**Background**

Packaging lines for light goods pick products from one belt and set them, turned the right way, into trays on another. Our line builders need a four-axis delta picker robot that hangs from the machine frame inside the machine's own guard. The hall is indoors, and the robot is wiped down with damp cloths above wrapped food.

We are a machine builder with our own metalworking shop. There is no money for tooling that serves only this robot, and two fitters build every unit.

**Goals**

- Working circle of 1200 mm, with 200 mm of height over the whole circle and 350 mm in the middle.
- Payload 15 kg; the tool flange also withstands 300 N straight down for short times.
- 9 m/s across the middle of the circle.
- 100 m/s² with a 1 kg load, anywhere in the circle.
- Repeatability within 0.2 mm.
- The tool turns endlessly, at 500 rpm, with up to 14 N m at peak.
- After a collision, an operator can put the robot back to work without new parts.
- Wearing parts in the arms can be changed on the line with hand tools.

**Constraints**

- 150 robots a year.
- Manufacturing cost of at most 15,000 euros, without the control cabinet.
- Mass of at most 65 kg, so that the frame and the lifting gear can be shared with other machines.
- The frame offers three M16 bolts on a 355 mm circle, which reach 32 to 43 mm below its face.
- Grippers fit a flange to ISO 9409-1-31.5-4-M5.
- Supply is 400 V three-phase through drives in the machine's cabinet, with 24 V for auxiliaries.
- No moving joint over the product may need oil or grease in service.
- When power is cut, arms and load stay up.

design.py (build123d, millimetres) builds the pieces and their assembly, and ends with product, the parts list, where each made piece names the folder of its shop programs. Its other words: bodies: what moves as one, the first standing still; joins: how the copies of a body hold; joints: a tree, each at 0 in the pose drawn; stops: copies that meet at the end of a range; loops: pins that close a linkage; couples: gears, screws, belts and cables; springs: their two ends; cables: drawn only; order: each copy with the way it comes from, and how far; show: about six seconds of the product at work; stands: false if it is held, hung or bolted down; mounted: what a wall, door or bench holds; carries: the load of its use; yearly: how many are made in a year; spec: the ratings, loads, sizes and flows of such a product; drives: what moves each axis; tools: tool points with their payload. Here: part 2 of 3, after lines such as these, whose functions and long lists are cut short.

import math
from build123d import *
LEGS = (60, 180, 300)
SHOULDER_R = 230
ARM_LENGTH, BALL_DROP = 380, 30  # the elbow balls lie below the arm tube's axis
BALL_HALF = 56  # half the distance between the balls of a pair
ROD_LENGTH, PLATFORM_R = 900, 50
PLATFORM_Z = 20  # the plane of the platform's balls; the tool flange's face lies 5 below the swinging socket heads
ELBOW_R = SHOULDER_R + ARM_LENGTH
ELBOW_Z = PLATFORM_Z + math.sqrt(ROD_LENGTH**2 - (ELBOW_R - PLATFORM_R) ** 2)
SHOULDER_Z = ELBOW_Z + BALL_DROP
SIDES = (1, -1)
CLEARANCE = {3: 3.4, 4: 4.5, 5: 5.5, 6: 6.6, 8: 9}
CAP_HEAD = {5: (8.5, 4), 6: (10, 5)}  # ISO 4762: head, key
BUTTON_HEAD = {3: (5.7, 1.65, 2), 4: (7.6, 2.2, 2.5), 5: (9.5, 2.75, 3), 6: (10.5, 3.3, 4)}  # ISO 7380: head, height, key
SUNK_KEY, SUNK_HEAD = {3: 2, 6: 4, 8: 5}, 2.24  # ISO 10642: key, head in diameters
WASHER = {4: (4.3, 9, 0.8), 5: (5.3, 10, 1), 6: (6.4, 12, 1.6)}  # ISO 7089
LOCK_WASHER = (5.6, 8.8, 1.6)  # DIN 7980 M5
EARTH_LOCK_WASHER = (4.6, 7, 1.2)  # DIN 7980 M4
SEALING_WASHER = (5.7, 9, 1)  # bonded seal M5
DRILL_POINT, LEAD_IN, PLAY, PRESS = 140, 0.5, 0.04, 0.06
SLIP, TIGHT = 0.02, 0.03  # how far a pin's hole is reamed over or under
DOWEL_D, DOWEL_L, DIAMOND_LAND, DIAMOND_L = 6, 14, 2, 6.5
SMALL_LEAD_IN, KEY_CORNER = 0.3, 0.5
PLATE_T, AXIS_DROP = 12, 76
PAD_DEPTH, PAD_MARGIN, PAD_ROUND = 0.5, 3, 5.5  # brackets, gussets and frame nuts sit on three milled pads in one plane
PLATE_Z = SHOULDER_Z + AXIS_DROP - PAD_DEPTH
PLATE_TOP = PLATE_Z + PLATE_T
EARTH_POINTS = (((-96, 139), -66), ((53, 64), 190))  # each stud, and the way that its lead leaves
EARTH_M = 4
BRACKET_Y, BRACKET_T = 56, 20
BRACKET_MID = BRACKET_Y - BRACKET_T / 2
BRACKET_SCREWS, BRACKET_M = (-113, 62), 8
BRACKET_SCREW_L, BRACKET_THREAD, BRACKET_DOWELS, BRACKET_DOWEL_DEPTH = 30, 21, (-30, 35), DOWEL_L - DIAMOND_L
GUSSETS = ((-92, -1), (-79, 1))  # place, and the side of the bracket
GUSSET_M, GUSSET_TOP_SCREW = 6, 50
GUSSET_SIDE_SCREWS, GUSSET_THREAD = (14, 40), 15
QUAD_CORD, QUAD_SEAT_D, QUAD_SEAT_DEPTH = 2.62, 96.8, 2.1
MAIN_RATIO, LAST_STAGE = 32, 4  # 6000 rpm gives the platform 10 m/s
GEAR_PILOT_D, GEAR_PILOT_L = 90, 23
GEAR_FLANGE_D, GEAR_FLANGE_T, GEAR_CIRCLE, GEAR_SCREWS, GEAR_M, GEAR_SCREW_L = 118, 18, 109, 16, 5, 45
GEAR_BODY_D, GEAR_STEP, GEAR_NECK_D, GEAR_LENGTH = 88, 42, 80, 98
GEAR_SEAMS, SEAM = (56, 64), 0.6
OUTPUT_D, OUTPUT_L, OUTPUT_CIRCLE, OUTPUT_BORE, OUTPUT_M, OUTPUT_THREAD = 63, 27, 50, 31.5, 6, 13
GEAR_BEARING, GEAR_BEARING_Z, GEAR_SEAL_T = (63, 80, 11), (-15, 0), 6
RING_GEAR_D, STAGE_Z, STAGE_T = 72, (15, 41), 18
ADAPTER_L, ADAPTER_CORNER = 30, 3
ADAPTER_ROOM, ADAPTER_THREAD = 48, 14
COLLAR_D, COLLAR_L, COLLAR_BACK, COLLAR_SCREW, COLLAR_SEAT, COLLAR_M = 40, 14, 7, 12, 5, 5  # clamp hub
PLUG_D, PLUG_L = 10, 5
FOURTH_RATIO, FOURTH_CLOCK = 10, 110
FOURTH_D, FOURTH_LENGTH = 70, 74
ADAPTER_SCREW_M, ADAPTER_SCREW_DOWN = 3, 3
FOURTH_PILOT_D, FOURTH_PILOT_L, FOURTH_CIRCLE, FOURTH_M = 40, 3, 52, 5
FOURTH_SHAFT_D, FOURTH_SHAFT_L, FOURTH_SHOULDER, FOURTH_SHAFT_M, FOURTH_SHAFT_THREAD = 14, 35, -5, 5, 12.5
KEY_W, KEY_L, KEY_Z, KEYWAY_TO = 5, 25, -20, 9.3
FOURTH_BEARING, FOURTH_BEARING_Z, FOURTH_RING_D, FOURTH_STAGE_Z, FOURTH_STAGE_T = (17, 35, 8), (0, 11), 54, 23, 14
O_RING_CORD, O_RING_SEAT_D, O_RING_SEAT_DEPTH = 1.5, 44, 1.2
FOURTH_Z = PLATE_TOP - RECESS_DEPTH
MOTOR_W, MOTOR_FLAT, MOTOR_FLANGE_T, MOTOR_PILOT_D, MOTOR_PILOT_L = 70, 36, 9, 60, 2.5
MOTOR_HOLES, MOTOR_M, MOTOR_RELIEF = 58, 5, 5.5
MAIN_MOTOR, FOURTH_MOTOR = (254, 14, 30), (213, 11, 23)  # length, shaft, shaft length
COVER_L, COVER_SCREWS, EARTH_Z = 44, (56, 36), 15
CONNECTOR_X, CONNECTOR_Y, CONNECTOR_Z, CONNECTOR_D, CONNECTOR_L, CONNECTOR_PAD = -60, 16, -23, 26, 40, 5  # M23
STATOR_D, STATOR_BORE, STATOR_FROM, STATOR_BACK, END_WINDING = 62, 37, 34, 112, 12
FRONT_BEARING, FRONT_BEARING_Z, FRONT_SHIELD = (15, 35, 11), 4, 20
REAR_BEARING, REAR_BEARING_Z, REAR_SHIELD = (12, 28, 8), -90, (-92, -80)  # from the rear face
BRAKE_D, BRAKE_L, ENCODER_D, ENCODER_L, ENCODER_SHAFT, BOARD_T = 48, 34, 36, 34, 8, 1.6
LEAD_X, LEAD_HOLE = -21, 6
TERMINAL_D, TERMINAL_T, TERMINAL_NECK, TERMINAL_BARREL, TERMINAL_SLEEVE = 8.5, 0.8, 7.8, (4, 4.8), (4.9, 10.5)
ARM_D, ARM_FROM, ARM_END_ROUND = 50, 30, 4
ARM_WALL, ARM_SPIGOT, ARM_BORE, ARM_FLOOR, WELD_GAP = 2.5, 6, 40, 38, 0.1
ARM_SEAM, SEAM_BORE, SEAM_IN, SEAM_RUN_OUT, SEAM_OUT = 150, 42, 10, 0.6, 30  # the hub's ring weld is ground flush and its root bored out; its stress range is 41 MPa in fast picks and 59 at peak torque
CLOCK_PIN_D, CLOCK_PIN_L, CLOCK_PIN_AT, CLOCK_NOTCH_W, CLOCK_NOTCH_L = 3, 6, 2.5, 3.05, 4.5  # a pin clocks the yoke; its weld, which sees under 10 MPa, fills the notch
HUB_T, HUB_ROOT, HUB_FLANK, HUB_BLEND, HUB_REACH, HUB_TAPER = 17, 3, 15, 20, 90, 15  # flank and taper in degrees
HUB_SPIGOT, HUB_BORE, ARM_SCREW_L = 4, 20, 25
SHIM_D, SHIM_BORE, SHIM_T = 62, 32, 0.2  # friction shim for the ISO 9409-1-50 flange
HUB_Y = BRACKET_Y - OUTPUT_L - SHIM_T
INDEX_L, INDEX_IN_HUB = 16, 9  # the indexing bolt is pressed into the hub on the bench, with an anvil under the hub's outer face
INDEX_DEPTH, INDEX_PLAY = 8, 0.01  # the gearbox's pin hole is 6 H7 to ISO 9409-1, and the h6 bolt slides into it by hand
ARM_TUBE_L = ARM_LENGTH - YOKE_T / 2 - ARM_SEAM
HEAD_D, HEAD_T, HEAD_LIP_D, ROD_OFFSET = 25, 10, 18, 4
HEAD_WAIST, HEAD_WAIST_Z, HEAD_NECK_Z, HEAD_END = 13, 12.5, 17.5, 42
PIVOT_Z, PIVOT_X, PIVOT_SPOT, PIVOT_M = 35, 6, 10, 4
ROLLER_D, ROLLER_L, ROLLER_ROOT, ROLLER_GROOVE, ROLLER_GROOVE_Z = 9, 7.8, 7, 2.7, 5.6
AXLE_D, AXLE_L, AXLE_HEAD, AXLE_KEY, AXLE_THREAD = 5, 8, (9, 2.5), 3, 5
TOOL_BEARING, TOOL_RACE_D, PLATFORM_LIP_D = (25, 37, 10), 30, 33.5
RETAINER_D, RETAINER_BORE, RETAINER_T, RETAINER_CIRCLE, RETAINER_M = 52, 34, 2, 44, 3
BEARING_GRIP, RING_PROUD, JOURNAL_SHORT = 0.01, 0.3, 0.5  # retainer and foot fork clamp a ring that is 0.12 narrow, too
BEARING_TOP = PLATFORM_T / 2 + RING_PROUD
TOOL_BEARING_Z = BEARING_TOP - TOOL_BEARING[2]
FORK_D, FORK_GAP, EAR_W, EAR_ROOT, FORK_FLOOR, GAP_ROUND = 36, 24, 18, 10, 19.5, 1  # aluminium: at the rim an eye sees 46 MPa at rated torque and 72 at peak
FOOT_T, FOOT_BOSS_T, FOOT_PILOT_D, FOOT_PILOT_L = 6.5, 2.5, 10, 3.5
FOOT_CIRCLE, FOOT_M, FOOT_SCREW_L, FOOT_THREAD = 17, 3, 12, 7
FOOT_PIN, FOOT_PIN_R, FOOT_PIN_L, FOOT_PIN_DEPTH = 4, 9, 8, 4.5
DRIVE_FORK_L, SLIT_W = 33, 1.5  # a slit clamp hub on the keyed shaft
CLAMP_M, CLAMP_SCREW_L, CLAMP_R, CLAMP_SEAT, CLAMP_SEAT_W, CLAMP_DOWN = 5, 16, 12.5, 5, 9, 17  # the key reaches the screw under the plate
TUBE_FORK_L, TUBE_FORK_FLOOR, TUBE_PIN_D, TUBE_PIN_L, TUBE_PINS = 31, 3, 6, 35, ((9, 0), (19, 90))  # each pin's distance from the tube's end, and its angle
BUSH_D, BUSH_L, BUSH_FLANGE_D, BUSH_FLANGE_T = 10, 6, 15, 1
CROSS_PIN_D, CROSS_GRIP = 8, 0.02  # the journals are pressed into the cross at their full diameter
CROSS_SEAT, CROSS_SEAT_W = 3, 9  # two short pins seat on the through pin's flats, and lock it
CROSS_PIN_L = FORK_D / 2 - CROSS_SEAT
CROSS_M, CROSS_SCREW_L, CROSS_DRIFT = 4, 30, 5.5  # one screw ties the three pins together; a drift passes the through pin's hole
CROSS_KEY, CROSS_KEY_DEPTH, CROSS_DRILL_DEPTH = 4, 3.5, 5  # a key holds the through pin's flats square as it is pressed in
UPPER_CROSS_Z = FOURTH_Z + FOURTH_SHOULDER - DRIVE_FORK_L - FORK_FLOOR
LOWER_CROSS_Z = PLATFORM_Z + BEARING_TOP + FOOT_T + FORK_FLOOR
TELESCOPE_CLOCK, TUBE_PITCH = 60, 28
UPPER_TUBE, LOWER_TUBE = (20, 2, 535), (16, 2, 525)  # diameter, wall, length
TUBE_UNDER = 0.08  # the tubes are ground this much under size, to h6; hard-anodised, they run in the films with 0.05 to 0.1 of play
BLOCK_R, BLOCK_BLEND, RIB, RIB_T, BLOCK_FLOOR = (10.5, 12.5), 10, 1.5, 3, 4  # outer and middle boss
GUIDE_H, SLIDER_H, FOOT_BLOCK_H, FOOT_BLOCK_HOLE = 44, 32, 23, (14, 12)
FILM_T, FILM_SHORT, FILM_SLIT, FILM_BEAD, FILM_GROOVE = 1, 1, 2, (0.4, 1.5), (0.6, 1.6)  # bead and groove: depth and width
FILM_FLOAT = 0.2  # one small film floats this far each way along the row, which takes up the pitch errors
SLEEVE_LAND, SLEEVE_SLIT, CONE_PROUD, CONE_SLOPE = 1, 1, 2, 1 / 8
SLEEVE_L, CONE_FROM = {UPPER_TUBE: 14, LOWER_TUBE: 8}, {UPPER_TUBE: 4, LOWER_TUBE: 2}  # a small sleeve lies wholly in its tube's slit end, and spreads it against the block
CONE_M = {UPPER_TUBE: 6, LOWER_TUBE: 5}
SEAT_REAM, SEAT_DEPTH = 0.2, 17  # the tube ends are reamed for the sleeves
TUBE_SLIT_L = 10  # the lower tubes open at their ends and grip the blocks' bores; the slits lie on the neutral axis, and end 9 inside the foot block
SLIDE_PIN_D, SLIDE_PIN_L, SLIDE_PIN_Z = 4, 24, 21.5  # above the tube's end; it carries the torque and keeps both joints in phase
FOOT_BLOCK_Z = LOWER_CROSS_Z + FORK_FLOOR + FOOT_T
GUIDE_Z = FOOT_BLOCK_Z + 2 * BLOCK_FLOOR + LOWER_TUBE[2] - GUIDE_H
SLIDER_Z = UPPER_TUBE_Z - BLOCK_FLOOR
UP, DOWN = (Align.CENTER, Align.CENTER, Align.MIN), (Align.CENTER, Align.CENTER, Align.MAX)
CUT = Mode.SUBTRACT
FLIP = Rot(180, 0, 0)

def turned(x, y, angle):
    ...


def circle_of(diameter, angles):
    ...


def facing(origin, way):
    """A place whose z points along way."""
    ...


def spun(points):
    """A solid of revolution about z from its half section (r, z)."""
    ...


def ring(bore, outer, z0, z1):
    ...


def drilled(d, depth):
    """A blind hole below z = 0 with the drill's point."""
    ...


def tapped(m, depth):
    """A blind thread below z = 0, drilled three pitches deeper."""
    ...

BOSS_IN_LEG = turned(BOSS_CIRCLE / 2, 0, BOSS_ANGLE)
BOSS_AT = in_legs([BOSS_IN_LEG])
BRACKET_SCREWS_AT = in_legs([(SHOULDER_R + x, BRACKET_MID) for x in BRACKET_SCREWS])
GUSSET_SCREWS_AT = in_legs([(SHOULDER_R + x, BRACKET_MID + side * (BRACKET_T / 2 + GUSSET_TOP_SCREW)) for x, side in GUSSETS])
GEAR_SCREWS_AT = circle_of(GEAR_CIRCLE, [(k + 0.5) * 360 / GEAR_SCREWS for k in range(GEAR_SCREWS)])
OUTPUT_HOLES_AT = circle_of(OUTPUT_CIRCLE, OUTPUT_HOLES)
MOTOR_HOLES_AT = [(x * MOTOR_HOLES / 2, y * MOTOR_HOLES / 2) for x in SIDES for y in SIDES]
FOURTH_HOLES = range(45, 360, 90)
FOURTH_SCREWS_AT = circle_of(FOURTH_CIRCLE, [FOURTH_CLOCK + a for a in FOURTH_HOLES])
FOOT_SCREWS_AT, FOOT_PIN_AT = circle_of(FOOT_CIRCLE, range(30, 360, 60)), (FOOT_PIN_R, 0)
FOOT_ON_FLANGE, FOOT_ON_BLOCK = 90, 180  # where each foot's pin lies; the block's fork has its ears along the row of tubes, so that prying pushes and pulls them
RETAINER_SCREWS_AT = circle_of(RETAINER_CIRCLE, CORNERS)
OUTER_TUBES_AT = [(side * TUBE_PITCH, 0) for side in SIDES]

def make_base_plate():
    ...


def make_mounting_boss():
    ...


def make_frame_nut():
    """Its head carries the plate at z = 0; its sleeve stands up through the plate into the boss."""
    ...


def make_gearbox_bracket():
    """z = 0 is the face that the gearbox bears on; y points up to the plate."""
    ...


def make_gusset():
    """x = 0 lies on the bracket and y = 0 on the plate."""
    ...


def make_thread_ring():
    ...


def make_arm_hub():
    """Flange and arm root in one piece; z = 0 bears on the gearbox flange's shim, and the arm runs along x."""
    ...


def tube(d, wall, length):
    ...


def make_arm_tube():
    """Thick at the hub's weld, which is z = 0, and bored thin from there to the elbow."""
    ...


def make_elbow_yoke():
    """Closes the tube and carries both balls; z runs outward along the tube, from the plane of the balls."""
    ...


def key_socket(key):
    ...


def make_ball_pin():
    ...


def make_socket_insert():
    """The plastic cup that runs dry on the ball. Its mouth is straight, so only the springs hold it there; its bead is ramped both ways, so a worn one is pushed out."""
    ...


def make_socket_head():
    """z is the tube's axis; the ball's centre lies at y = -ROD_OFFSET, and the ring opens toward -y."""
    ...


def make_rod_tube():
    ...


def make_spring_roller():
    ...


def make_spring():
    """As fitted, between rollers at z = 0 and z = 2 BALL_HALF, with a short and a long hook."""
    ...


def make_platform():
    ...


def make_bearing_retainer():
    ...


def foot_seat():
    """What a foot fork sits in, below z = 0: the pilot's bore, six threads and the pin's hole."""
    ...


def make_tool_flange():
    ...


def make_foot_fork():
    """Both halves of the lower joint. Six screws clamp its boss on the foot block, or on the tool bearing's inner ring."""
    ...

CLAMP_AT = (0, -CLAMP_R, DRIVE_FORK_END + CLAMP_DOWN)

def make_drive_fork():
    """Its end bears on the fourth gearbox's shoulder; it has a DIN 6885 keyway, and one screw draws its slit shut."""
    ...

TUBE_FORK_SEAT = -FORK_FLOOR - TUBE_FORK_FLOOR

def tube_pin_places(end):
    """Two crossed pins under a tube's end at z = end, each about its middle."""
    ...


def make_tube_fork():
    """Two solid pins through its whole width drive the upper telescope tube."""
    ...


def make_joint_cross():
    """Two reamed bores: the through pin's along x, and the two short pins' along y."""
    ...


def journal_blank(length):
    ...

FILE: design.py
def make_through_pin():
    """Two journals in one; the tie screw passes through the flats at its middle."""
    with BuildPart() as pin:
        add(journal_blank(FORK_D))
        with Locations(*[(side * (CROSS_SEAT + CROSS_PIN_D / 2), 0, FORK_D / 2) for side in SIDES]):
            Box(CROSS_PIN_D, CROSS_PIN_D, CROSS_SEAT_W, mode=CUT)
        with Locations(facing((0, 0, FORK_D / 2), (1, 0, 0))):
            Cylinder(CROSS_DRIFT / 2, FORK_D, mode=CUT)
        with Locations((0, 0, FORK_D)):
            add(drilled(CROSS_KEY, CROSS_DRILL_DEPTH), mode=CUT)
        extrude(Pos(0, 0, FORK_D) * key_socket(CROSS_KEY), CROSS_KEY_DEPTH, dir=(0, 0, -1), mode=CUT)
    return pin.part


def short_pin(hole):
    with BuildPart() as pin:
        add(journal_blank(CROSS_PIN_L))
        Hole(hole / 2)
    return pin.part


def make_cross_pin():
    """The journal under the tie screw's head."""
    return short_pin(CLEARANCE[CROSS_M])


def make_threaded_cross_pin():
    """The journal that the tie screw goes into; its thread also pulls it out."""
    return short_pin(CROSS_M)


# ================================================================ Telescope
def ground_d(size):
    return size[0] - TUBE_UNDER


def socket_d(size):
    return ground_d(size) + PLAY


def sleeve_seat_d(size):
    return size[0] - 2 * size[1] + SEAT_REAM


def ground_tube(size):
    return tube(ground_d(size), size[1] - TUBE_UNDER / 2, size[2])


def make_upper_tube():
    with BuildPart() as piece:
        add(ground_tube(UPPER_TUBE))
        Cylinder(sleeve_seat_d(UPPER_TUBE) / 2, SEAT_DEPTH, align=UP, mode=CUT)
        for places, d in ((tube_pin_places(UPPER_TUBE[2]), TUBE_PIN_D - TIGHT), ([facing((0, 0, SLIDE_PIN_Z), (0, 1, 0))], SLIDE_PIN_D)):
            with Locations(*places):
                Cylinder(d / 2, 2 * UPPER_TUBE[0], mode=CUT)
    return piece.part


def make_lower_tube():
    """The torque bends it along y."""
    with BuildPart() as piece:
        add(ground_tube(LOWER_TUBE))
        with Locations((0, 0, 0), (0, 0, LOWER_TUBE[2] - SEAT_DEPTH)):
            Cylinder(sleeve_seat_d(LOWER_TUBE) / 2, SEAT_DEPTH, align=UP, mode=CUT)
        with BuildSketch(Plane.YZ):
            with Locations((0, 0), (0, LOWER_TUBE[2])):
                SlotOverall(2 * TUBE_SLIT_L, SLIT_W, rotation=90)
        extrude(amount=LOWER_TUBE[0], mode=CUT)
    return piece.part


def block_outline(outer_rib, middle_rib):
    """Three bosses in a row with blends between them; each stands out by its rib."""
    outer, middle, blend = BLOCK_R[0] + outer_rib, BLOCK_R[1] + middle_rib, BLOCK_BLEND - min(outer_rib, middle_rib)
    x = (TUBE_PITCH**2 + (middle + blend) ** 2 - (outer + blend) ** 2) / (2 * TUBE_PITCH)
    centre, boss = Vector(x, math.sqrt((middle + blend) ** 2 - x**2)), Vector(TUBE_PITCH, 0)
    a, b = centre * middle / (middle + blend), boss + (centre - boss) * outer / (outer + blend)
    with BuildSketch(mode=Mode.PRIVATE) as outline:
        with BuildLine():
            for side in SIDES:
                ThreePointArc((a.X, side * a.Y), (0, side * middle), (-a.X, side * a.Y))
                ThreePointArc((side * b.X, b.Y), (side * (TUBE_PITCH + outer), 0), (side * b.X, -b.Y))
                for up in SIDES:
                    RadiusArc((side * a.X, up * a.Y), (side * b.X, up * b.Y), -side * up * blend)
        make_face()
    return outline.sketch


def ribbed_block(height, middle_ribs=None):
    with BuildPart(mode=Mode.PRIVATE) as block:
        extrude(block_outline(0, 0), height, dir=(0, 0, 1))
        for z in (0, height - RIB_T):
            extrude(Pos(0, 0, z) * block_outline(RIB, RIB), RIB_T, dir=(0, 0, 1))
        if middle_ribs:
            extrude(Pos(0, 0, (height - RIB_T) / 2) * block_outline(*middle_ribs), RIB_T, dir=(0, 0, 1))
    return block.part


def tube_socket(size, height):
    """A blind bore for a tube from z = height, with the cone screw's hole in its floor."""
    bore, hole = socket_d(size) / 2, CLEARANCE[CONE_M[size]] / 2
    return spun([(0, 0), (hole, 0), (hole, BLOCK_FLOOR), (bore, BLOCK_FLOOR), (bore, height - LEAD_IN), (bore + LEAD_IN, height), (0, height)])


def film_seat_d(size):
    return size[0] + 2 * FILM_T


def film_seat(size, height, floats=0):
    """A bore with a groove for the film's bead; it is oblong along x if the film floats."""
    d, (depth, width) = film_seat_d(size), FILM_GROOVE
    with BuildPart(mode=Mode.PRIVATE) as seat:
        with BuildSketch() as section:
            SlotCenterToCenter(2 * floats, d) if floats else Circle(d / 2)
        extrude(section.sketch, height)
        add(ring(0, d + 2 * depth, (height - width) / 2, (height + width) / 2))
    return seat.part


SMALL_FILM_FLOATS = (0, FILM_FLOAT)
GUIDE_RIBS, SLIDER_RIBS = (0, RIB), (RIB, 0)


def make_guide_block():
    """Ties the lower tubes' top ends and slides on the upper tube; z = 0 is its top, as fitted."""
    with BuildPart() as block:
        add(ribbed_block(GUIDE_H, GUIDE_RIBS))
        add(film_seat(UPPER_TUBE, GUIDE_H), mode=CUT)
        with Locations(*OUTER_TUBES_AT):
            add(tube_socket(LOWER_TUBE, GUIDE_H), mode=CUT)
    return block.part


def make_slide_block():
    """Fixed on the upper tube's end; the lower tubes slide through it."""
    with BuildPart() as block:
        add(ribbed_block(SLIDER_H, SLIDER_RIBS))
        add(tube_socket(UPPER_TUBE, SLIDER_H), mode=CUT)
        with Locations(facing((0, 0, BLOCK_FLOOR + SLIDE_PIN_Z), (0, 1, 0))):
            Cylinder(SLIDE_PIN_D / 2, 2 * SLIDE_PIN_L, mode=CUT)
        for at, floats in zip(OUTER_TUBES_AT, SMALL_FILM_FLOATS):
            add(Pos(*at) * film_seat(LOWER_TUBE, SLIDER_H, floats), mode=CUT)
    return block.part


def make_foot_block():
    """Ties the lower tubes' bottom ends and carries the lower joint."""
    with BuildPart() as block:
        add(ribbed_block(FOOT_BLOCK_H))
        add(Rot(0, 0, FOOT_ON_BLOCK) * FLIP * foot_seat(), mode=CUT)
        add(ring(0, FOOT_BLOCK_HOLE[0], FOOT_BLOCK_H - FOOT_BLOCK_HOLE[1], FOOT_BLOCK_H), mode=CUT)
        with Locations(*OUTER_TUBES_AT):
            add(tube_socket(LOWER_TUBE, FOOT_BLOCK_H), mode=CUT)
    return block.part


def cone_r(size, z):
    """The taper's radius at z above the block's floor."""
    return size[0] / 2 - size[1] - SLEEVE_LAND - (SLEEVE_L[size] - z) * CONE_SLOPE


def sleeve_d(size):
    return sleeve_seat_d(size) + PRESS


def cone_sleeve(size):
    """Slit along one side, it springs in as the tube is pushed over it; its cone then spreads it."""
    outer, length = sleeve_d(size) / 2, SLEEVE_L[size]
    with BuildPart() as sleeve:
        add(spun([(cone_r(size, 0), 0), (outer - LEAD_IN, 0), (outer, LEAD_IN), (outer, length - LEAD_IN), (outer - LEAD_IN, length), (cone_r(size, length), length)]))
        Box(size[0], SLEEVE_SLIT, length, align=(Align.MIN, Align.CENTER, Align.MIN), mode=CUT)
    return sleeve.part


def cone(size):
    hole, low, top = CONE_M[size] / 2, CONE_FROM[size], SLEEVE_L[size] + CONE_PROUD
    with BuildPart() as piece:
        add(spun([(hole, low), (cone_r(size, low), low), (cone_r(size, top), top), (hole, top)]))
    return piece.part


def make_large_sleeve():
    return cone_sleeve(UPPER_TUBE)


def make_small_sleeve():
    return cone_sleeve(LOWER_TUBE)


def make_large_cone():
    return cone(UPPER_TUBE)


def make_small_cone():
    return cone(LOWER_TUBE)


def slide_film(size, height):
    """A curled strip whose bead holds it in its bore; its slit lies away from the torque's load."""
    bore, outer, low, high, (bead, width) = size[0] / 2, film_seat_d(size) / 2, FILM_SHORT, height - FILM_SHORT, FILM_BEAD
    with BuildPart() as film:
        add(spun([(bore + LEAD_IN, low), (outer, low), (outer, high), (bore + LEAD_IN, high), (bore, high - LEAD_IN), (bore, low + LEAD_IN)]))
        add(ring(size[0], 2 * (outer + bead), (height - width) / 2, (height + width) / 2))
        Box(size[0], FILM_SLIT, height, align=(Align.MIN, Align.CENTER, Align.MIN), mode=CUT)
    return film.part


# ================================================================ Bought: servo motors
def motor_section():
    """A square with sloping shoulders, relieved at the corners for the flange screws."""
    half, flat, relief = MOTOR_W / 2, MOTOR_FLAT / 2, MOTOR_HOLES / 2 - MOTOR_RELIEF
    with BuildSketch(mode=Mode.PRIVATE) as section:
        Polygon(*[turned(x, y, a) for a in range(0, 360, 90) for x, y in ((half, flat), (half - 3, relief), (relief, half - 3), (flat, half))], align=None)
        with Locations(*MOTOR_HOLES_AT):
            Circle(MOTOR_RELIEF + 1, mode=CUT)
        with PolarLocations(half, 4), Locations(*[(0, side * (flat - 2)) for side in SIDES]):
            Circle(0.8, mode=CUT)
    return section.sketch


def flange_square():
    with BuildSketch(mode=Mode.PRIVATE) as square:
        Rectangle(MOTOR_W, MOTOR_W)
        chamfer(square.vertices(), ADAPTER_CORNER)
    return square.sketch


def motor_housing(motor, earth_sides):
    length = motor[0]
    bore, front, rear = STATOR_D / 2, FRONT_BEARING[1] / 2, REAR_BEARING[1] / 2
    with BuildPart() as housing:
        extrude(motor_section(), length - COVER_L, dir=(0, 0, 1))
        extrude(flange_square(), MOTOR_FLANGE_T)
        add(ring(0, MOTOR_PILOT_D - PLAY, -MOTOR_PILOT_L, 0))
        add(spun([(0, -MOTOR_PILOT_L), (10, -MOTOR_PILOT_L), (10, FRONT_BEARING_Z), (front, FRONT_BEARING_Z), (front, FRONT_SHIELD), (bore, FRONT_SHIELD), (bore, length + REAR_SHIELD[0]),
                  (rear, length + REAR_SHIELD[0]), (rear, length + REAR_SHIELD[1]), (bore, length + REAR_SHIELD[1]), (bore, length), (0, length)]), mode=CUT)
        with Locations(*MOTOR_HOLES_AT):
            add(ring(0, CLEARANCE[MOTOR_M], 0, MOTOR_FLANGE_T), mode=CUT)
        with Locations(*[(LEAD_X, side * CONNECTOR_Y, length) for side in SIDES]):
            add(ring(0, LEAD_HOLE, *REAR_SHIELD), mode=CUT)
        with Locations(*[facing((side * MOTOR_W / 2, 0, EARTH_Z), (side, 0, 0)) for side in earth_sides]):
            add(tapped(EARTH_M, 10), mode=CUT)
    return housing.part


def motor_cover():
    """z = 0 is the motor's rear face."""
    with BuildPart() as cover:
        extrude(motor_section(), COVER_L, dir=(0, 0, -1))
        with Locations((-MOTOR_W / 2 - CONNECTOR_PAD, 0, CONNECTOR_Z)):
            Box(CONNECTOR_PAD + 1, 2 * CONNECTOR_Y + CONNECTOR_D, CONNECTOR_D + 6, align=(Align.MIN, Align.CENTER, Align.CENTER))
        add(ring(0, STATOR_D, -COVER_L, -4), mode=CUT)
        with Locations(*[facing((0, side * CONNECTOR_Y, CONNECTOR_Z), (-1, 0, 0)) for side in SIDES]):
            Cylinder(8, MOTOR_W, align=UP, mode=CUT)
        with GridLocations(*COVER_SCREWS, 2, 2):
            add(button_head(3))
    return cover.part


def motor_connector():
    """Angled M23 socket; its neck points along +x, and its mouth along +z."""
    r, neck = CONNECTOR_D / 2, -CONNECTOR_X - MOTOR_W / 2 - CONNECTOR_PAD
    with BuildPart() as connector:
        add(spun([(0, -r), (r, -r), (r, 22), (r - 2, 22), (r - 2, 25), (r - 1.5, 25), (r - 1.5, CONNECTOR_L), (r - 3, CONNECTOR_L), (r - 3, 26), (0, 26)]))
        with BuildSketch(Plane.YZ.offset(2 - r)):
            RectangleRounded(CONNECTOR_D - 1, CONNECTOR_D + 1, 6)
        extrude(amount=neck + r - 2)
        with Locations((0, 0, 26)), PolarLocations(5.5, 8):
            Cylinder(0.8, 9, align=UP)
        with Locations((r - 3, 0, 26)):  # the plug's key
            Box(2, 2, CONNECTOR_L - 28, align=UP)
    return connector.part


def motor_stator(motor):
    end = motor[0] - STATOR_BACK
    with BuildPart() as stator:
        add(ring(STATOR_BORE, STATOR_D, STATOR_FROM, end))
        add(ring(STATOR_BORE + 3, STATOR_D - 3, STATOR_FROM - END_WINDING, end + END_WINDING))
    return stator.part


def motor_rotor(motor):
    length, shaft, stub = motor[0], motor[1] / 2, motor[2]
    front, rear, magnets, tail = (FRONT_BEARING[0] - PLAY) / 2, (REAR_BEARING[0] - PLAY) / 2, STATOR_BORE / 2 - 0.5, (ENCODER_SHAFT - PLAY) / 2
    z0, z1, z2 = FRONT_BEARING_Z + FRONT_BEARING[2] + PLAY, length + REAR_BEARING_Z - PLAY, length + REAR_SHIELD[1] + BRAKE_L
    with BuildPart() as rotor:
        add(spun([(0, -stub), (shaft - LEAD_IN, -stub), (shaft, LEAD_IN - stub), (shaft, 0), (front, 0), (front, z0), (front + 2, z0), (front + 2, STATOR_FROM), (magnets, STATOR_FROM), (magnets, length - STATOR_BACK),
                  (rear + 2, length - STATOR_BACK), (rear + 2, z1), (rear, z1), (rear, z2 - 1), (tail, z2 - 1), (tail, z2 + ENCODER_L - 6), (0, z2 + ENCODER_L - 6)]))
    return rotor.part


def motor_brake():
    """Coil body, armature gap and friction plate."""
    with BuildPart() as brake:
        add(ring(REAR_BEARING[0] + 0.2, BRAKE_D, 0, BRAKE_L))
        add(ring(BRAKE_D - 6, BRAKE_D + 1, 6, 9), mode=CUT)
    return brake.part


ENCODER_SOCKET = (-12, -CONNECTOR_Y, CONNECTOR_Z - REAR_SHIELD[1] - BRAKE_L)


def motor_encoder():
    with BuildPart() as encoder:
        add(ring(ENCODER_SHAFT, ENCODER_D, 0, ENCODER_L))
        with Locations(ENCODER_SOCKET):
            Box(10, 8, 8, align=(Align.MIN, Align.CENTER, Align.CENTER))
    return encoder.part


def encoder_board():
    with BuildPart() as board:
        Cylinder(ENCODER_D / 2 - 1, BOARD_T, align=UP)
        with Locations((0, 0, BOARD_T)), PolarLocations(9, 3):
            Box(7, 9, 1.5, align=UP)
    return board.part


def bearing(size):
    with BuildPart() as piece:
        add(ring(size[0], size[1], 0, size[2]))
        for z in (0, size[2] - 0.5):
            add(ring(0.7 * size[0] + 0.3 * size[1], 0.3 * size[0] + 0.7 * size[1], z, z + 0.5), mode=CUT)
    return piece.part


# ================================================================ Bought: planetary gearboxes, without their teeth
def collar_z(length):
    return length - COLLAR_BACK - COLLAR_L / 2


def motor_adapter(length):
    """The square end with the motor's pilot, its four threads and the key hole for the clamp hub."""
    with BuildPart(mode=Mode.PRIVATE) as adapter:
        extrude(Pos(0, 0, length) * flange_square(), -ADAPTER_L)
        add(ring(0, ADAPTER_ROOM, length - ADAPTER_L, length), mode=CUT)
        add(ring(0, MOTOR_PILOT_D, length - MOTOR_PILOT_L - LEAD_IN, length), mode=CUT)
        with Locations(*[(x, y, length) for x, y in MOTOR_HOLES_AT]):
            add(tapped(MOTOR_M, ADAPTER_THREAD), mode=CUT)
        with Locations(facing((COLLAR_SCREW, 0, collar_z(length)), (0, 1, 0))):
            Cylinder(PLUG_D / 2, MOTOR_W, align=UP, mode=CUT)
    return adapter.part


def gear_input(length, motor, sun_d, sun_z):
    """Slit clamp hub for the motor's shaft, with the sun pinion."""
    back, stub = length - COLLAR_BACK, length - motor[2] - 1
    shield = length - ADAPTER_L
    with BuildPart() as hub:
        add(spun([(0, sun_z), (sun_d / 2, sun_z), (sun_d / 2, shield - 6 - PLAY - 1), (12, shield - 6 - PLAY - 1), (12, shield - 6 - PLAY), (10 - PLAY / 2, shield - 6 - PLAY), (10 - PLAY / 2, shield + PLAY), (12, shield + PLAY),
                  (12, back - COLLAR_L), (COLLAR_D / 2, back - COLLAR_L), (COLLAR_D / 2, back), (motor[1] / 2 + LEAD_IN, back), (motor[1] / 2, back - LEAD_IN), (motor[1] / 2, stub), (0, stub)]))
        with Locations((0, 0, back)):
            Box(COLLAR_D, SLIT_W, COLLAR_L + 4, align=(Align.MIN, Align.CENTER, Align.MAX), mode=CUT)
        with Locations(facing((COLLAR_SCREW, 0, collar_z(length)), (0, 1, 0))):
            add(ring(0, CAP_HEAD[COLLAR_M][0] + 0.5, COLLAR_SEAT, COLLAR_D), mode=CUT)
            add(ring(0, CLEARANCE[COLLAR_M], 0, COLLAR_SEAT), mode=CUT)
            add(ring(0, COLLAR_M, -COLLAR_D, 0), mode=CUT)
    return hub.part


def planets(ring_d, ratio, z, width):
    """Three planets on their pins, drawn just inside their pitch circles; the carrier lies below z."""
    sun = ring_d / (ratio - 1)
    with BuildPart(mode=Mode.PRIVATE) as wheels:
        with PolarLocations((ring_d + sun) / 4, 3):
            add(ring(0, (ring_d - sun) / 2 - 0.6, z, z + width))
            add(ring(0, 8, z - 2, z))
    return wheels.part


def main_gear_housing():
    pilot, seat, shield = (GEAR_PILOT_D - PLAY) / 2, GEAR_BEARING[1] / 2, GEAR_LENGTH - ADAPTER_L
    with BuildPart() as housing:
        add(spun([(seat, -GEAR_PILOT_L), (pilot - 1, -GEAR_PILOT_L), (pilot, 1 - GEAR_PILOT_L), (pilot, 0), (GEAR_FLANGE_D / 2, 0), (GEAR_FLANGE_D / 2, GEAR_FLANGE_T), (GEAR_BODY_D / 2, GEAR_FLANGE_T),
                  (GEAR_BODY_D / 2, GEAR_STEP), (GEAR_NECK_D / 2, GEAR_STEP + 2), (GEAR_NECK_D / 2, shield), (10, shield), (10, shield - 6), (RING_GEAR_D / 2, shield - 6),
                  (RING_GEAR_D / 2, GEAR_BEARING_Z[1] + GEAR_BEARING[2]), (seat, GEAR_BEARING_Z[1] + GEAR_BEARING[2])]))
        add(motor_adapter(GEAR_LENGTH))
        for z in GEAR_SEAMS:
            add(ring(GEAR_NECK_D - 2 * SEAM, GEAR_BODY_D, z, z + SEAM), mode=CUT)
        with Locations(*GEAR_SCREWS_AT):
            add(ring(0, CLEARANCE[GEAR_M], 0, GEAR_FLANGE_T), mode=CUT)
    return housing.part


def main_gear_output():
    r, face = (OUTPUT_D - PLAY) / 2, -OUTPUT_L
    z0, z1, z2 = GEAR_BEARING_Z[0] + GEAR_BEARING[2] + PLAY, GEAR_BEARING_Z[1] - PLAY, STAGE_Z[0] - 1
    with BuildPart() as output:
        add(spun([(0, face + 6), (OUTPUT_BORE / 2, face + 6), (OUTPUT_BORE / 2, face), (r - LEAD_IN, face), (r, face + LEAD_IN), (r, z0), (r + 2, z0), (r + 2, z1), (r, z1), (r, z2), (0, z2)]))
        add(planets(RING_GEAR_D, LAST_STAGE, STAGE_Z[0], STAGE_T))
        with Locations(*[Pos(x, y, face) * FLIP for x, y in OUTPUT_HOLES_AT]):
            add(tapped(OUTPUT_M, OUTPUT_THREAD), mode=CUT)
        with Locations((OUTPUT_CIRCLE / 2, 0, face)):
            Cylinder((DOWEL_D + INDEX_PLAY) / 2, INDEX_DEPTH, align=UP, mode=CUT)
    return output.part


def main_gear_carrier():
    """The first stage's planets and carrier, with the second stage's sun."""
    with BuildPart() as carrier:
        add(ring(0, RING_GEAR_D - PLAY, STAGE_Z[0] + STAGE_T + PLAY, STAGE_Z[1] - 1))
        add(ring(0, RING_GEAR_D / (LAST_STAGE - 1), STAGE_Z[0] - 1 + PLAY, STAGE_Z[1] - 1))
        add(planets(RING_GEAR_D, MAIN_RATIO / LAST_STAGE, STAGE_Z[1], STAGE_T))
    return carrier.part


FOURTH_EARTH = (-MOTOR_W / 2, -10, FOURTH_LENGTH - ADAPTER_L + 8)


def fourth_gear_housing():
    pilot, seat, shield = (FOURTH_PILOT_D - PLAY) / 2, FOURTH_BEARING[1] / 2, FOURTH_LENGTH - ADAPTER_L
    top = FOURTH_BEARING_Z[1] + FOURTH_BEARING[2]
    with BuildPart() as housing:
        add(spun([(10, -FOURTH_PILOT_L), (pilot - LEAD_IN, -FOURTH_PILOT_L), (pilot, LEAD_IN - FOURTH_PILOT_L), (pilot, 0), (FOURTH_D / 2, 0), (FOURTH_D / 2, shield), (10, shield), (10, shield - 6),
                  (FOURTH_RING_D / 2, shield - 6), (FOURTH_RING_D / 2, top), (seat, top), (seat, 0), (10, 0)]))
        with Locations(*[Pos(x, y) * FLIP for x, y in circle_of(FOURTH_CIRCLE, FOURTH_HOLES)]):
            add(tapped(FOURTH_M, 12), mode=CUT)
        with Locations(*[Rot(0, 0, a) * facing((FOURTH_D / 2 - SMALL_LEAD_IN, 0, shield - ADAPTER_SCREW_DOWN), (1, 0, 0)) for a in FOURTH_HOLES]):  # a small screw under each of the adapter's corners
            add(button_head(ADAPTER_SCREW_M))
    return housing.part


def fourth_gear_adapter():
    """Its corners are turned down to the round body."""
    foot, r = FOURTH_LENGTH - ADAPTER_L, FOURTH_D / 2 - SEAM
    with BuildPart() as adapter:
        add(motor_adapter(FOURTH_LENGTH))
        add(spun([(r, foot), (r + ADAPTER_L, foot), (r + ADAPTER_L, FOURTH_LENGTH)]), mode=CUT)
        with Locations(facing(FOURTH_EARTH, (-1, 0, 0))):
            add(tapped(EARTH_M, 8), mode=CUT)
    return adapter.part


def key_shape():
    """DIN 6885 A 5 x 5 x 25, as it lies in the shaft."""
    with BuildPart(mode=Mode.PRIVATE) as key:
        with BuildSketch(Plane.YZ.offset(FOURTH_SHAFT_D / 2 - 3)):
            with Locations((0, KEY_Z)):
                SlotOverall(KEY_L, KEY_W, rotation=90)
        extrude(amount=KEY_W)
    return key.part

def fourth_gear_output():
    shaft, journal = (FOURTH_SHAFT_D - 0.02) / 2, (FOURTH_BEARING[0] - PLAY) / 2
    z0, z1, z2 = FOURTH_BEARING[2] + PLAY, FOURTH_BEARING_Z[1] - PLAY, FOURTH_BEARING_Z[1] + FOURTH_BEARING[2] + 0.5
    with BuildPart() as output:
        add(spun([(0, -FOURTH_SHAFT_L), (shaft - LEAD_IN, -FOURTH_SHAFT_L), (shaft, LEAD_IN - FOURTH_SHAFT_L), (shaft, FOURTH_SHOULDER), (journal, FOURTH_SHOULDER), (journal, z0), (journal + 2, z0), (journal + 2, z1), (journal, z1),
                  (journal, z2), (FOURTH_RING_D / 2 - 4, z2), (FOURTH_RING_D / 2 - 4, FOURTH_STAGE_Z - 1), (0, FOURTH_STAGE_Z - 1)]))
        add(planets(FOURTH_RING_D, FOURTH_RATIO, FOURTH_STAGE_Z, FOURTH_STAGE_T - 1))
        add(key_shape(), mode=CUT)
        with Locations(Pos(0, 0, -FOURTH_SHAFT_L) * FLIP):
            add(tapped(FOURTH_SHAFT_M, FOURTH_SHAFT_THREAD), mode=CUT)
    return output.part


# ================================================================ Bought: bearing, seals, terminals, fasteners
def tool_bearing_ring(inner):
    """Double-row ball bearing 3805; the two ball rows stand as ridges on the inner ring."""
    bore, outer, width = TOOL_BEARING
    play, edge = 0 if inner else PLAY, 0.3
    race = [(TOOL_RACE_D / 2 + play + dr, z + dz * (1 + play)) for z in (0.3 * width, 0.7 * width) for dr, dz in ((0, -1.5), (1.5, -0.5), (1.5, 0.5), (0, 1.5))]
    with BuildPart() as piece:
        if inner:
            add(spun([(bore / 2, edge), (bore / 2 + edge, 0), (TOOL_RACE_D / 2, 0), *race, (TOOL_RACE_D / 2, width), (bore / 2, width)]))
        else:
            seal, rim = TOOL_RACE_D / 2 + play, RETAINER_BORE / 2
            add(spun([(outer / 2, edge), (outer / 2 - edge, 0), (rim, 0), (rim, 0.5), (seal, 0.5), *race, (seal, width - 0.5), (rim, width - 0.5), (rim, width), (outer / 2, width)]))
    return piece.part


def shaft_seal():
    """DIN 3760 A; case and lip are drawn a little into bore and shaft."""
    lip, case = OUTPUT_D / 2 - 0.3, GEAR_BEARING[1] / 2 + 0.15
    return spun([(lip + 1, 0), (case, 0), (case, GEAR_SEAL_T), (case - 2, GEAR_SEAL_T), (case - 2, 2), (lip + 3, 2), (lip + 3, GEAR_SEAL_T - 0.5), (lip + 1, GEAR_SEAL_T - 0.5), (lip, GEAR_SEAL_T - 1.5), (lip, GEAR_SEAL_T - 2.5), (lip + 1, 2)])


def quad_ring():
    lobe = QUAD_CORD / 4 + 0.05
    with BuildPart() as seal:
        with BuildSketch(Plane.XZ):
            with Locations(((GEAR_PILOT_D + QUAD_CORD) / 2, 0)):
                Rectangle(2 * lobe, 2 * lobe)
                with GridLocations(QUAD_CORD - 2 * lobe + 0.2, QUAD_CORD - 2 * lobe + 0.2, 2, 2):
                    Circle(lobe - 0.1)
        revolve(axis=Axis.Z)
    return seal.part


def o_ring(bore, cord):
    with BuildPart() as seal:
        Torus((bore + cord) / 2, cord / 2)
    return seal.part


def terminal_ring():
    d, length = TERMINAL_BARREL
    with BuildPart() as terminal:
        with BuildSketch():
            Circle(TERMINAL_D / 2)
            Rectangle(TERMINAL_NECK - 0.2, 0.85 * d, align=(Align.MIN, Align.CENTER))
            Circle(WASHER[EARTH_M][0] / 2, mode=CUT)
        extrude(amount=TERMINAL_T)
        with Locations(facing((TERMINAL_NECK - TERMINAL_T, 0, d / 2), (1, 0, 0))):
            add(ring(d - 2 * TERMINAL_T, d, 0, length))
    return terminal.part


def terminal_sleeve():
    with BuildPart() as sleeve:
        with Locations(facing((TERMINAL_NECK, 0, TERMINAL_BARREL[0] / 2), (1, 0, 0))):
            add(ring(TERMINAL_BARREL[0] + 0.06, TERMINAL_SLEEVE[0], 0, TERMINAL_SLEEVE[1]))
    return sleeve.part


def with_socket(points, key, top, depth):
    with BuildPart(mode=Mode.PRIVATE) as screw:
        add(spun(points))
        with BuildSketch(Plane.XY.offset(top)):
            RegularPolygon(key / 2, 6, major_radius=False)
        extrude(amount=-depth, mode=CUT)
    return screw.part


def shank(m, length):
    return [(0, -length), (0.4 * m, -length), (m / 2, 0.1 * m - length)]


def cap_screw(m, length):
    head, key = CAP_HEAD[m]
    return with_socket([*shank(m, length), (m / 2, 0), (head / 2, 0), (head / 2, 0.9 * m), (head / 2 - 0.1 * m, m), (0, m)], key, m, 0.55 * m)


def button_dome(m):
    head, high, key = BUTTON_HEAD[m]
    return [(head / 2, 0), (head / 2, 0.15 * high), (0.42 * head, 0.55 * high), (0.65 * key, high), (0, high)]


def button_head(m):
    return with_socket([(0, 0), *button_dome(m)], BUTTON_HEAD[m][2], BUTTON_HEAD[m][1], 0.6 * BUTTON_HEAD[m][1])


def button_screw(m, length):
    return with_socket([*shank(m, length), (m / 2, 0), *button_dome(m)], BUTTON_HEAD[m][2], BUTTON_HEAD[m][1], 0.6 * BUTTON_HEAD[m][1])


def sunk_screw(m, length):
    head = SUNK_HEAD * m / 2
    return with_socket([*shank(m, length), (m / 2, m / 2 - head), (head, 0), (0, 0)], SUNK_KEY[m], 0, 0.44 * m)


def ear_bush():
    """z = 0 is the flange's seat. The bore closes on the journal with a light preload, so it is drawn without play."""
    bore, r, end = CROSS_PIN_D / 2, BUSH_D / 2, BUSH_L - BUSH_FLANGE_T
    return spun([(bore, -BUSH_FLANGE_T), (BUSH_FLANGE_D / 2, -BUSH_FLANGE_T), (BUSH_FLANGE_D / 2, 0), (r, 0), (r, end - LEAD_IN), (r - SMALL_LEAD_IN, end), (bore, end)])


def roller_screw():
    head, high = AXLE_HEAD
    return with_socket([*shank(PIVOT_M, AXLE_THREAD), (PIVOT_M / 2, 0), (AXLE_D / 2, 0), (AXLE_D / 2, AXLE_L), (head / 2, AXLE_L), (head / 2, AXLE_L + high - 0.4), (head / 2 - 0.4, AXLE_L + high), (0, AXLE_L + high)],
                       AXLE_KEY, AXLE_L + high, 0.8 * high)


def dowel(d, length):
    return spun([(0, 0), (0.4 * d, 0), (d / 2, 0.1 * d), (d / 2, length - 0.1 * d), (0.4 * d, length), (0, length)])


def diamond_pin():
    """A dowel whose upper part is relieved along x, which takes up the pitch error of two holes."""
    r, land = DOWEL_D / 2, DIAMOND_LAND / 2
    with BuildPart() as pin:
        add(dowel(DOWEL_D, DOWEL_L))
        with BuildSketch(Plane.XY.offset(DOWEL_L)):
            Circle(DOWEL_D)
            Polygon((land, -r), (r - land, 0), (land, r), (-land, r), (land - r, 0), (-land, -r), align=None, mode=CUT)
        extrude(amount=-DIAMOND_L, mode=CUT)
    return pin.part


def spring_pin(d, length):
    """ISO 8752, drawn as driven in, about its middle."""
    with BuildPart() as pin:
        Cylinder(d / 2, length)
        chamfer(pin.edges().filter_by(GeomType.CIRCLE), 0.1 * d)
        Hole(0.3 * d)
        Box(0.12 * d, d, length, align=(Align.CENTER, Align.MAX, Align.CENTER), mode=CUT)
    return pin.part


def washer(size):
    return ring(size[0], size[1], 0, size[2])


def friction_shim():
    with BuildPart() as shim:
        add(ring(SHIM_BORE, SHIM_D, 0, SHIM_T))
        with Locations(*OUTPUT_HOLES_AT, (OUTPUT_CIRCLE / 2, 0)):
            Hole(CLEARANCE[OUTPUT_M] / 2)
    return shim.part


def hole_plug():
    return spun([(0, -PLUG_L), (PLUG_D / 2 - LEAD_IN, -PLUG_L), (PLUG_D / 2 + 0.02, LEAD_IN - PLUG_L), (PLUG_D / 2 + 0.02, 0), (PLUG_D / 2 + 1.5, 0), (PLUG_D / 2 + 1, 1), (0, 1)])


# ================================================================ Places
ALONG_Y, AGAINST_Y = Rot(-90, 0, 0), Rot(90, 0, 0)
leg_places = [Rot(0, 0, leg) for leg in LEGS]
shoulders = [leg * Pos(SHOULDER_R, 0, SHOULDER_Z) for leg in leg_places]
frame_nuts = [leg * Pos(*BOSS_IN_LEG, PLATE_Z + PAD_DEPTH) for leg in leg_places]
brackets = [s * Pos(0, BRACKET_Y) * AGAINST_Y for s in shoulders]
gussets = [s * Plane((x, BRACKET_MID + side * BRACKET_T / 2, AXIS_DROP), x_dir=(0, side, 0), z_dir=(side, 0, 0)).location for s in shoulders for x, side in GUSSETS]
gearboxes = [s * Pos(0, BRACKET_Y) * ALONG_Y for s in shoulders]
main_motors = [g * Pos(0, 0, GEAR_LENGTH) for g in gearboxes]
main_rears = [m * Pos(0, 0, MAIN_MOTOR[0]) for m in main_motors]
fourth_gearbox = Pos(0, 0, FOURTH_Z) * Rot(0, 0, FOURTH_CLOCK - 90)
fourth_motor = Pos(0, 0, FOURTH_Z + FOURTH_LENGTH) * Rot(0, 0, FOURTH_CLOCK)
fourth_rear = fourth_motor * Pos(0, 0, FOURTH_MOTOR[0])
motors = [*main_motors, fourth_motor]
collars = [g * facing((COLLAR_SCREW, 0, collar_z(length)), (0, 1, 0)) for g, length in [*[(g, GEAR_LENGTH) for g in gearboxes], (fourth_gearbox, FOURTH_LENGTH)]]
hubs = [s * Pos(0, HUB_Y) * AGAINST_Y for s in shoulders]
arm_tubes = [s * Plane((ARM_SEAM, 0, 0), x_dir=(0, 1, 0), z_dir=(1, 0, 0)).location for s in shoulders]
clock_pins = [t * facing((ARM_D / 2 - WELD_GAP - CLOCK_PIN_L, 0, ARM_TUBE_L - CLOCK_PIN_AT), (1, 0, 0)) for t in arm_tubes]
yokes = [s * Plane((ARM_LENGTH, 0, 0), x_dir=(0, 1, 0), z_dir=(1, 0, 0)).location for s in shoulders]

ELBOW, WRIST = Vector(ELBOW_R, 0, ELBOW_Z), Vector(PLATFORM_R, 0, PLATFORM_Z)
ENDS = ((ELBOW, WRIST - ELBOW), (WRIST, ELBOW - WRIST))  # each end of a lower arm, and the way to the other
elbow_balls, wrist_balls = ([leg * facing(end + Vector(0, side * BALL_HALF), (0, side, 0)) for leg in leg_places for side in SIDES] for end, _ in ENDS)
heads = [leg * Plane(end + Vector(0, side * (BALL_HALF + ROD_OFFSET)), x_dir=Vector(0, side, 0).cross(way), z_dir=way).location for leg in leg_places for side in SIDES for end, way in ENDS]
inserts = [h * facing((0, -ROD_OFFSET, 0), (0, 1, 0)) for h in heads]
pivots = [h * facing((side * PIVOT_X, -ROD_OFFSET, PIVOT_Z), (side, 0, 0)) for h in heads for side in SIDES]
SPRING_X = PIVOT_X + (AXLE_L - ROLLER_L) / 2 + ROLLER_GROOVE_Z
spring_seats = [(k, end) for k in range(2 * len(LEGS)) for end in range(len(ENDS))]  # the rod and the end that holds the short hook
spring_places = [heads[2 * k + end] * Plane((-SPRING_X, -ROD_OFFSET, PIVOT_Z), x_dir=(1, 0, 0), z_dir=(0, -1, 0)).location for k, end in spring_seats]

platform_place = Pos(0, 0, PLATFORM_Z)
telescope = Rot(0, 0, TELESCOPE_CLOCK)
flange_place = telescope * platform_place
fourth_shaft, upper_cross, lower_cross = (telescope * Pos(0, 0, z) * Rot(0, 0, FOOT_ON_FLANGE) for z in (FOURTH_Z, UPPER_CROSS_Z, LOWER_CROSS_Z))
crosses = [upper_cross, lower_cross]
drive_fork, tube_fork = upper_cross * FLIP, telescope * Pos(0, 0, UPPER_CROSS_Z)
clamp_screw = drive_fork * facing(CLAMP_AT, (1, 0, 0)) * Pos(0, 0, CLAMP_SEAT)
foot_forks = [lower_cross, telescope * Pos(0, 0, LOWER_CROSS_Z) * Rot(0, 0, FOOT_ON_BLOCK) * FLIP]
foot_pins = [fork * Pos(*FOOT_PIN_AT, -FORK_FLOOR - FOOT_T - gap - FOOT_PIN_L / 2) for fork, gap in zip(foot_forks, (JOURNAL_SHORT, 0))]
bushes = [fork * facing((side * FORK_GAP / 2, 0, 0), (side, 0, 0)) for fork in (drive_fork, *foot_forks, tube_fork) for side in SIDES]
fork_pins = [tube_fork * place * Pos(0, 0, -TUBE_PIN_L / 2) for place in tube_pin_places(TUBE_FORK_SEAT)]
through_pins = [cross * Plane((-FORK_D / 2, 0, 0), x_dir=(0, 1, 0), z_dir=(1, 0, 0)).location for cross in crosses]
cross_pins, threaded_pins = ([cross * facing((0, side * CROSS_SEAT, 0), (0, side, 0)) for cross in crosses] for side in SIDES)
guide_place, slider_place, foot_block_place = telescope * Pos(0, 0, GUIDE_Z + GUIDE_H) * FLIP, telescope * Pos(0, 0, SLIDER_Z), telescope * Pos(0, 0, FOOT_BLOCK_Z)
small_floors = [block * Pos(x, y, BLOCK_FLOOR) for block in (foot_block_place, guide_place) for x, y in OUTER_TUBES_AT]
large_floor = slider_place * Pos(0, 0, BLOCK_FLOOR)
earth_studs = [fourth_gearbox * Plane(FOURTH_EARTH, x_dir=(0, 1, 0), z_dir=(-1, 0, 0)).location, Pos(*EARTH_POINTS[0][0], PLATE_TOP) * Rot(0, 0, EARTH_POINTS[0][1]),
               fourth_motor * Plane((MOTOR_W / 2, 0, EARTH_Z), x_dir=(0, 0, -1), z_dir=(1, 0, 0)).location, Pos(*EARTH_POINTS[1][0], PLATE_TOP) * Rot(0, 0, EARTH_POINTS[1][1])]
terminals = [stud * Pos(0, 0, WASHER[EARTH_M][2]) for stud in earth_studs]
earth_studs += [m * facing((-MOTOR_W / 2, 0, EARTH_Z), (-1, 0, 0)) for m in motors]  # for the machine's own bonding leads
earth_locks = [stud * Pos(0, 0, WASHER[EARTH_M][2] + TERMINAL_T * (k < len(terminals))) for k, stud in enumerate(earth_studs)]


def copies(piece, places):
    return [place * piece for place in places]


def at_each(places, points, z=0, turn=Location()):
    return [place * Pos(x, y, z) * turn for place in places for x, y in points]


def raised(places, z, turn=Location()):
    return at_each(places, [(0, 0)], z, turn)


if __name__ == "__main__":
    world = [Location()]
    connector_points = [(CONNECTOR_X, side * CONNECTOR_Y) for side in SIDES]
    brake_z, encoder_z = REAR_SHIELD[1], REAR_SHIELD[1] + BRAKE_L
    gusset_heads = [b * Pos(x, AXIS_DROP - down, BRACKET_T * (side > 0)) * (Location() if side > 0 else FLIP) for b in brackets for x, side in GUSSETS for down in GUSSET_SIDE_SCREWS]
    assembly = Compound(children=[
        Pos(0, 0, PLATE_Z) * make_base_plate(),  # Base plate-1
        *copies(make_mounting_boss(), at_each(world, BOSS_AT, PLATE_TOP)),  # Mounting boss
        *copies(make_frame_nut(), frame_nuts),  # Frame nut
        *copies(make_gearbox_bracket(), brackets),  # Gearbox bracket
        *copies(dowel(DOWEL_D, DOWEL_L), at_each(shoulders, [(BRACKET_DOWELS[0], BRACKET_MID)], AXIS_DROP + DIAMOND_L - DOWEL_L)),  # Bracket dowel
        *copies(diamond_pin(), at_each(shoulders, [(BRACKET_DOWELS[1], BRACKET_MID)], AXIS_DROP + DIAMOND_L - DOWEL_L)),  # Bracket diamond pin
        *copies(sunk_screw(BRACKET_M, BRACKET_SCREW_L), at_each(world, BRACKET_SCREWS_AT, PLATE_TOP)),  # Bracket screw
        *copies(make_gusset(), gussets),  # Gusset
        *copies(sunk_screw(GUSSET_M, 25), at_each(world, GUSSET_SCREWS_AT, PLATE_TOP)),  # Gusset top screw
        *copies(cap_screw(GUSSET_M, 30), gusset_heads),  # Gusset side screw
        *copies(make_thread_ring(), raised(brackets, BRACKET_T)),  # Thread ring
        *copies(quad_ring(), raised(brackets, QUAD_SEAT_DEPTH / 2)),  # Quad ring
        *copies(main_gear_housing(), gearboxes),  # Main gearbox housing
        *copies(main_gear_output(), gearboxes),  # Main gearbox output
        *copies(main_gear_carrier(), gearboxes),  # Main gearbox carrier
        *copies(gear_input(GEAR_LENGTH, MAIN_MOTOR, RING_GEAR_D / (MAIN_RATIO / LAST_STAGE - 1), STAGE_Z[1]), gearboxes),  # Main gearbox input
        *copies(bearing(GEAR_BEARING), [g * Pos(0, 0, z) for g in gearboxes for z in GEAR_BEARING_Z]),  # Main gearbox bearing
        *copies(shaft_seal(), raised(gearboxes, -GEAR_PILOT_L)),  # Main gearbox seal
        *copies(washer(LOCK_WASHER), at_each(gearboxes, GEAR_SCREWS_AT, GEAR_FLANGE_T)),  # Lock washer
        *copies(cap_screw(GEAR_M, GEAR_SCREW_L), at_each(gearboxes, GEAR_SCREWS_AT, GEAR_FLANGE_T + LOCK_WASHER[2])),  # Gearbox screw
        *copies(motor_housing(MAIN_MOTOR, [-1]), main_motors),  # Main motor housing
        *copies(motor_stator(MAIN_MOTOR), main_motors),  # Main motor stator
        *copies(motor_rotor(MAIN_MOTOR), main_motors),  # Main motor rotor
        *copies(bearing(FRONT_BEARING), raised(main_motors, FRONT_BEARING_Z)),  # Main motor front bearing
        *copies(bearing(REAR_BEARING), raised(main_rears, REAR_BEARING_Z)),  # Main motor rear bearing
        *copies(motor_brake(), raised(main_rears, brake_z)),  # Main motor brake
        *copies(motor_encoder(), raised(main_rears, encoder_z)),  # Main motor encoder
        *copies(encoder_board(), raised(main_rears, encoder_z + ENCODER_L)),  # Main motor encoder board
        *copies(motor_cover(), main_rears),  # Main motor cover
        *copies(motor_connector(), at_each(main_rears, connector_points, CONNECTOR_Z)),  # Main motor connector
        Pos(0, 0, FOURTH_Z - O_RING_SEAT_DEPTH / 2) * o_ring(FOURTH_PILOT_D, O_RING_CORD),  # O-ring-1
        fourth_gearbox * fourth_gear_housing(),  # Fourth gearbox housing-1
        fourth_gearbox * fourth_gear_adapter(),  # Fourth gearbox adapter-1
        fourth_shaft * fourth_gear_output(),  # Fourth gearbox output-1
        fourth_gearbox * gear_input(FOURTH_LENGTH, FOURTH_MOTOR, FOURTH_RING_D / (FOURTH_RATIO - 1), FOURTH_STAGE_Z),  # Fourth gearbox input-1
        *copies(bearing(FOURTH_BEARING), [fourth_gearbox * Pos(0, 0, z) for z in FOURTH_BEARING_Z]),  # Fourth gearbox bearing
        fourth_shaft * key_shape(),  # Fourth gearbox key-1
        *copies(cap_screw(FOURTH_M, 20), at_each(world, FOURTH_SCREWS_AT, PLATE_Z - SEALING_WASHER[2], FLIP)),  # Fourth gearbox screw
        fourth_motor * motor_housing(FOURTH_MOTOR, SIDES),  # Fourth motor housing-1
        fourth_motor * motor_stator(FOURTH_MOTOR),  # Fourth motor stator-1
        fourth_motor * motor_rotor(FOURTH_MOTOR),  # Fourth motor rotor-1
        fourth_motor * Pos(0, 0, FRONT_BEARING_Z) * bearing(FRONT_BEARING),  # Fourth motor front bearing-1
        fourth_rear * Pos(0, 0, REAR_BEARING_Z) * bearing(REAR_BEARING),  # Fourth motor rear bearing-1
        fourth_rear * Pos(0, 0, brake_z) * motor_brake(),  # Fourth motor brake-1
        fourth_rear * Pos(0, 0, encoder_z) * motor_encoder(),  # Fourth motor encoder-1
        fourth_rear * Pos(0, 0, encoder_z + ENCODER_L) * encoder_board(),  # Fourth motor encoder board-1
        fourth_rear * motor_cover(),  # Fourth motor cover-1
        *copies(motor_connector(), at_each([fourth_rear], connector_points, CONNECTOR_Z)),  # Fourth motor connector
        *copies(washer(SEALING_WASHER), at_each([fourth_motor], MOTOR_HOLES_AT, MOTOR_FLANGE_T) + at_each(world, FOURTH_SCREWS_AT, PLATE_Z, FLIP)),  # Sealing washer
        *copies(cap_screw(MOTOR_M, 20), at_each(main_motors, MOTOR_HOLES_AT, MOTOR_FLANGE_T) + at_each([fourth_motor], MOTOR_HOLES_AT, MOTOR_FLANGE_T + SEALING_WASHER[2])),  # Motor screw
        *copies(cap_screw(COLLAR_M, 16), raised(collars, COLLAR_SEAT)),  # Clamp hub screw
        *copies(hole_plug(), raised(collars, MOTOR_W / 2)),  # Key hole plug
        *copies(washer(WASHER[EARTH_M]), earth_studs),  # Earth washer
        *copies(terminal_ring(), terminals),  # Earth terminal
        *copies(terminal_sleeve(), terminals),  # Earth terminal sleeve
        *copies(washer(EARTH_LOCK_WASHER), earth_locks),  # Earth lock washer
        *copies(button_screw(EARTH_M, 10), raised(earth_locks, EARTH_LOCK_WASHER[2])),  # Earth screw
        *copies(make_arm_hub(), hubs),  # Arm hub
        *copies(make_arm_tube(), arm_tubes),  # Arm tube
        *copies(dowel(CLOCK_PIN_D, CLOCK_PIN_L), clock_pins),  # Clocking pin
        *copies(make_elbow_yoke(), yokes),  # Elbow yoke
        *copies(dowel(DOWEL_D, INDEX_L), at_each(hubs, [(OUTPUT_CIRCLE / 2, 0)], INDEX_IN_HUB - INDEX_L)),  # Indexing bolt
        *copies(friction_shim(), raised(hubs, -SHIM_T)),  # Friction shim
        *copies(cap_screw(OUTPUT_M, ARM_SCREW_L), at_each(hubs, OUTPUT_HOLES_AT, HUB_T)),  # Arm screw
        *copies(make_ball_pin(), elbow_balls + wrist_balls),  # Ball pin
        *copies(make_rod_tube(), raised(heads[::2], HEAD_END)),  # Rod tube
        *copies(make_socket_head(), heads),  # Socket head
        *copies(make_socket_insert(), inserts),  # Socket insert
        *copies(make_spring_roller(), raised(pivots, (AXLE_L - ROLLER_L) / 2)),  # Spring roller
        *copies(roller_screw(), pivots),  # Roller screw
        *copies(make_spring(), spring_places),  # Spring
        platform_place * make_platform(),  # Platform-1
        platform_place * Pos(0, 0, TOOL_BEARING_Z) * tool_bearing_ring(False),  # Tool bearing outer ring-1
        platform_place * Pos(0, 0, TOOL_BEARING_Z) * tool_bearing_ring(True),  # Tool bearing inner ring-1
        platform_place * Pos(0, 0, BEARING_TOP) * make_bearing_retainer(),  # Bearing retainer-1
        *copies(button_screw(RETAINER_M, 8), at_each([platform_place], RETAINER_SCREWS_AT, BEARING_TOP + RETAINER_T)),  # Retainer screw
        flange_place * make_tool_flange(),  # Tool flange-1
        drive_fork * make_drive_fork(),  # Drive fork-1
        clamp_screw * cap_screw(CLAMP_M, CLAMP_SCREW_L),  # Fork screw-1
        tube_fork * make_tube_fork(),  # Tube fork-1
        *copies(dowel(TUBE_PIN_D, TUBE_PIN_L), fork_pins),  # Fork pin
        *copies(make_foot_fork(), foot_forks),  # Foot fork
        *copies(sunk_screw(FOOT_M, FOOT_SCREW_L), at_each(foot_forks, FOOT_SCREWS_AT, -FORK_FLOOR)),  # Foot screw
        *copies(dowel(FOOT_PIN, FOOT_PIN_L), foot_pins),  # Foot pin
        *copies(ear_bush(), bushes),  # Ear bush
        *copies(make_joint_cross(), crosses),  # Joint cross
        *copies(make_through_pin(), through_pins),  # Through pin
        *copies(make_cross_pin(), cross_pins),  # Cross pin
        *copies(make_threaded_cross_pin(), threaded_pins),  # Threaded cross pin
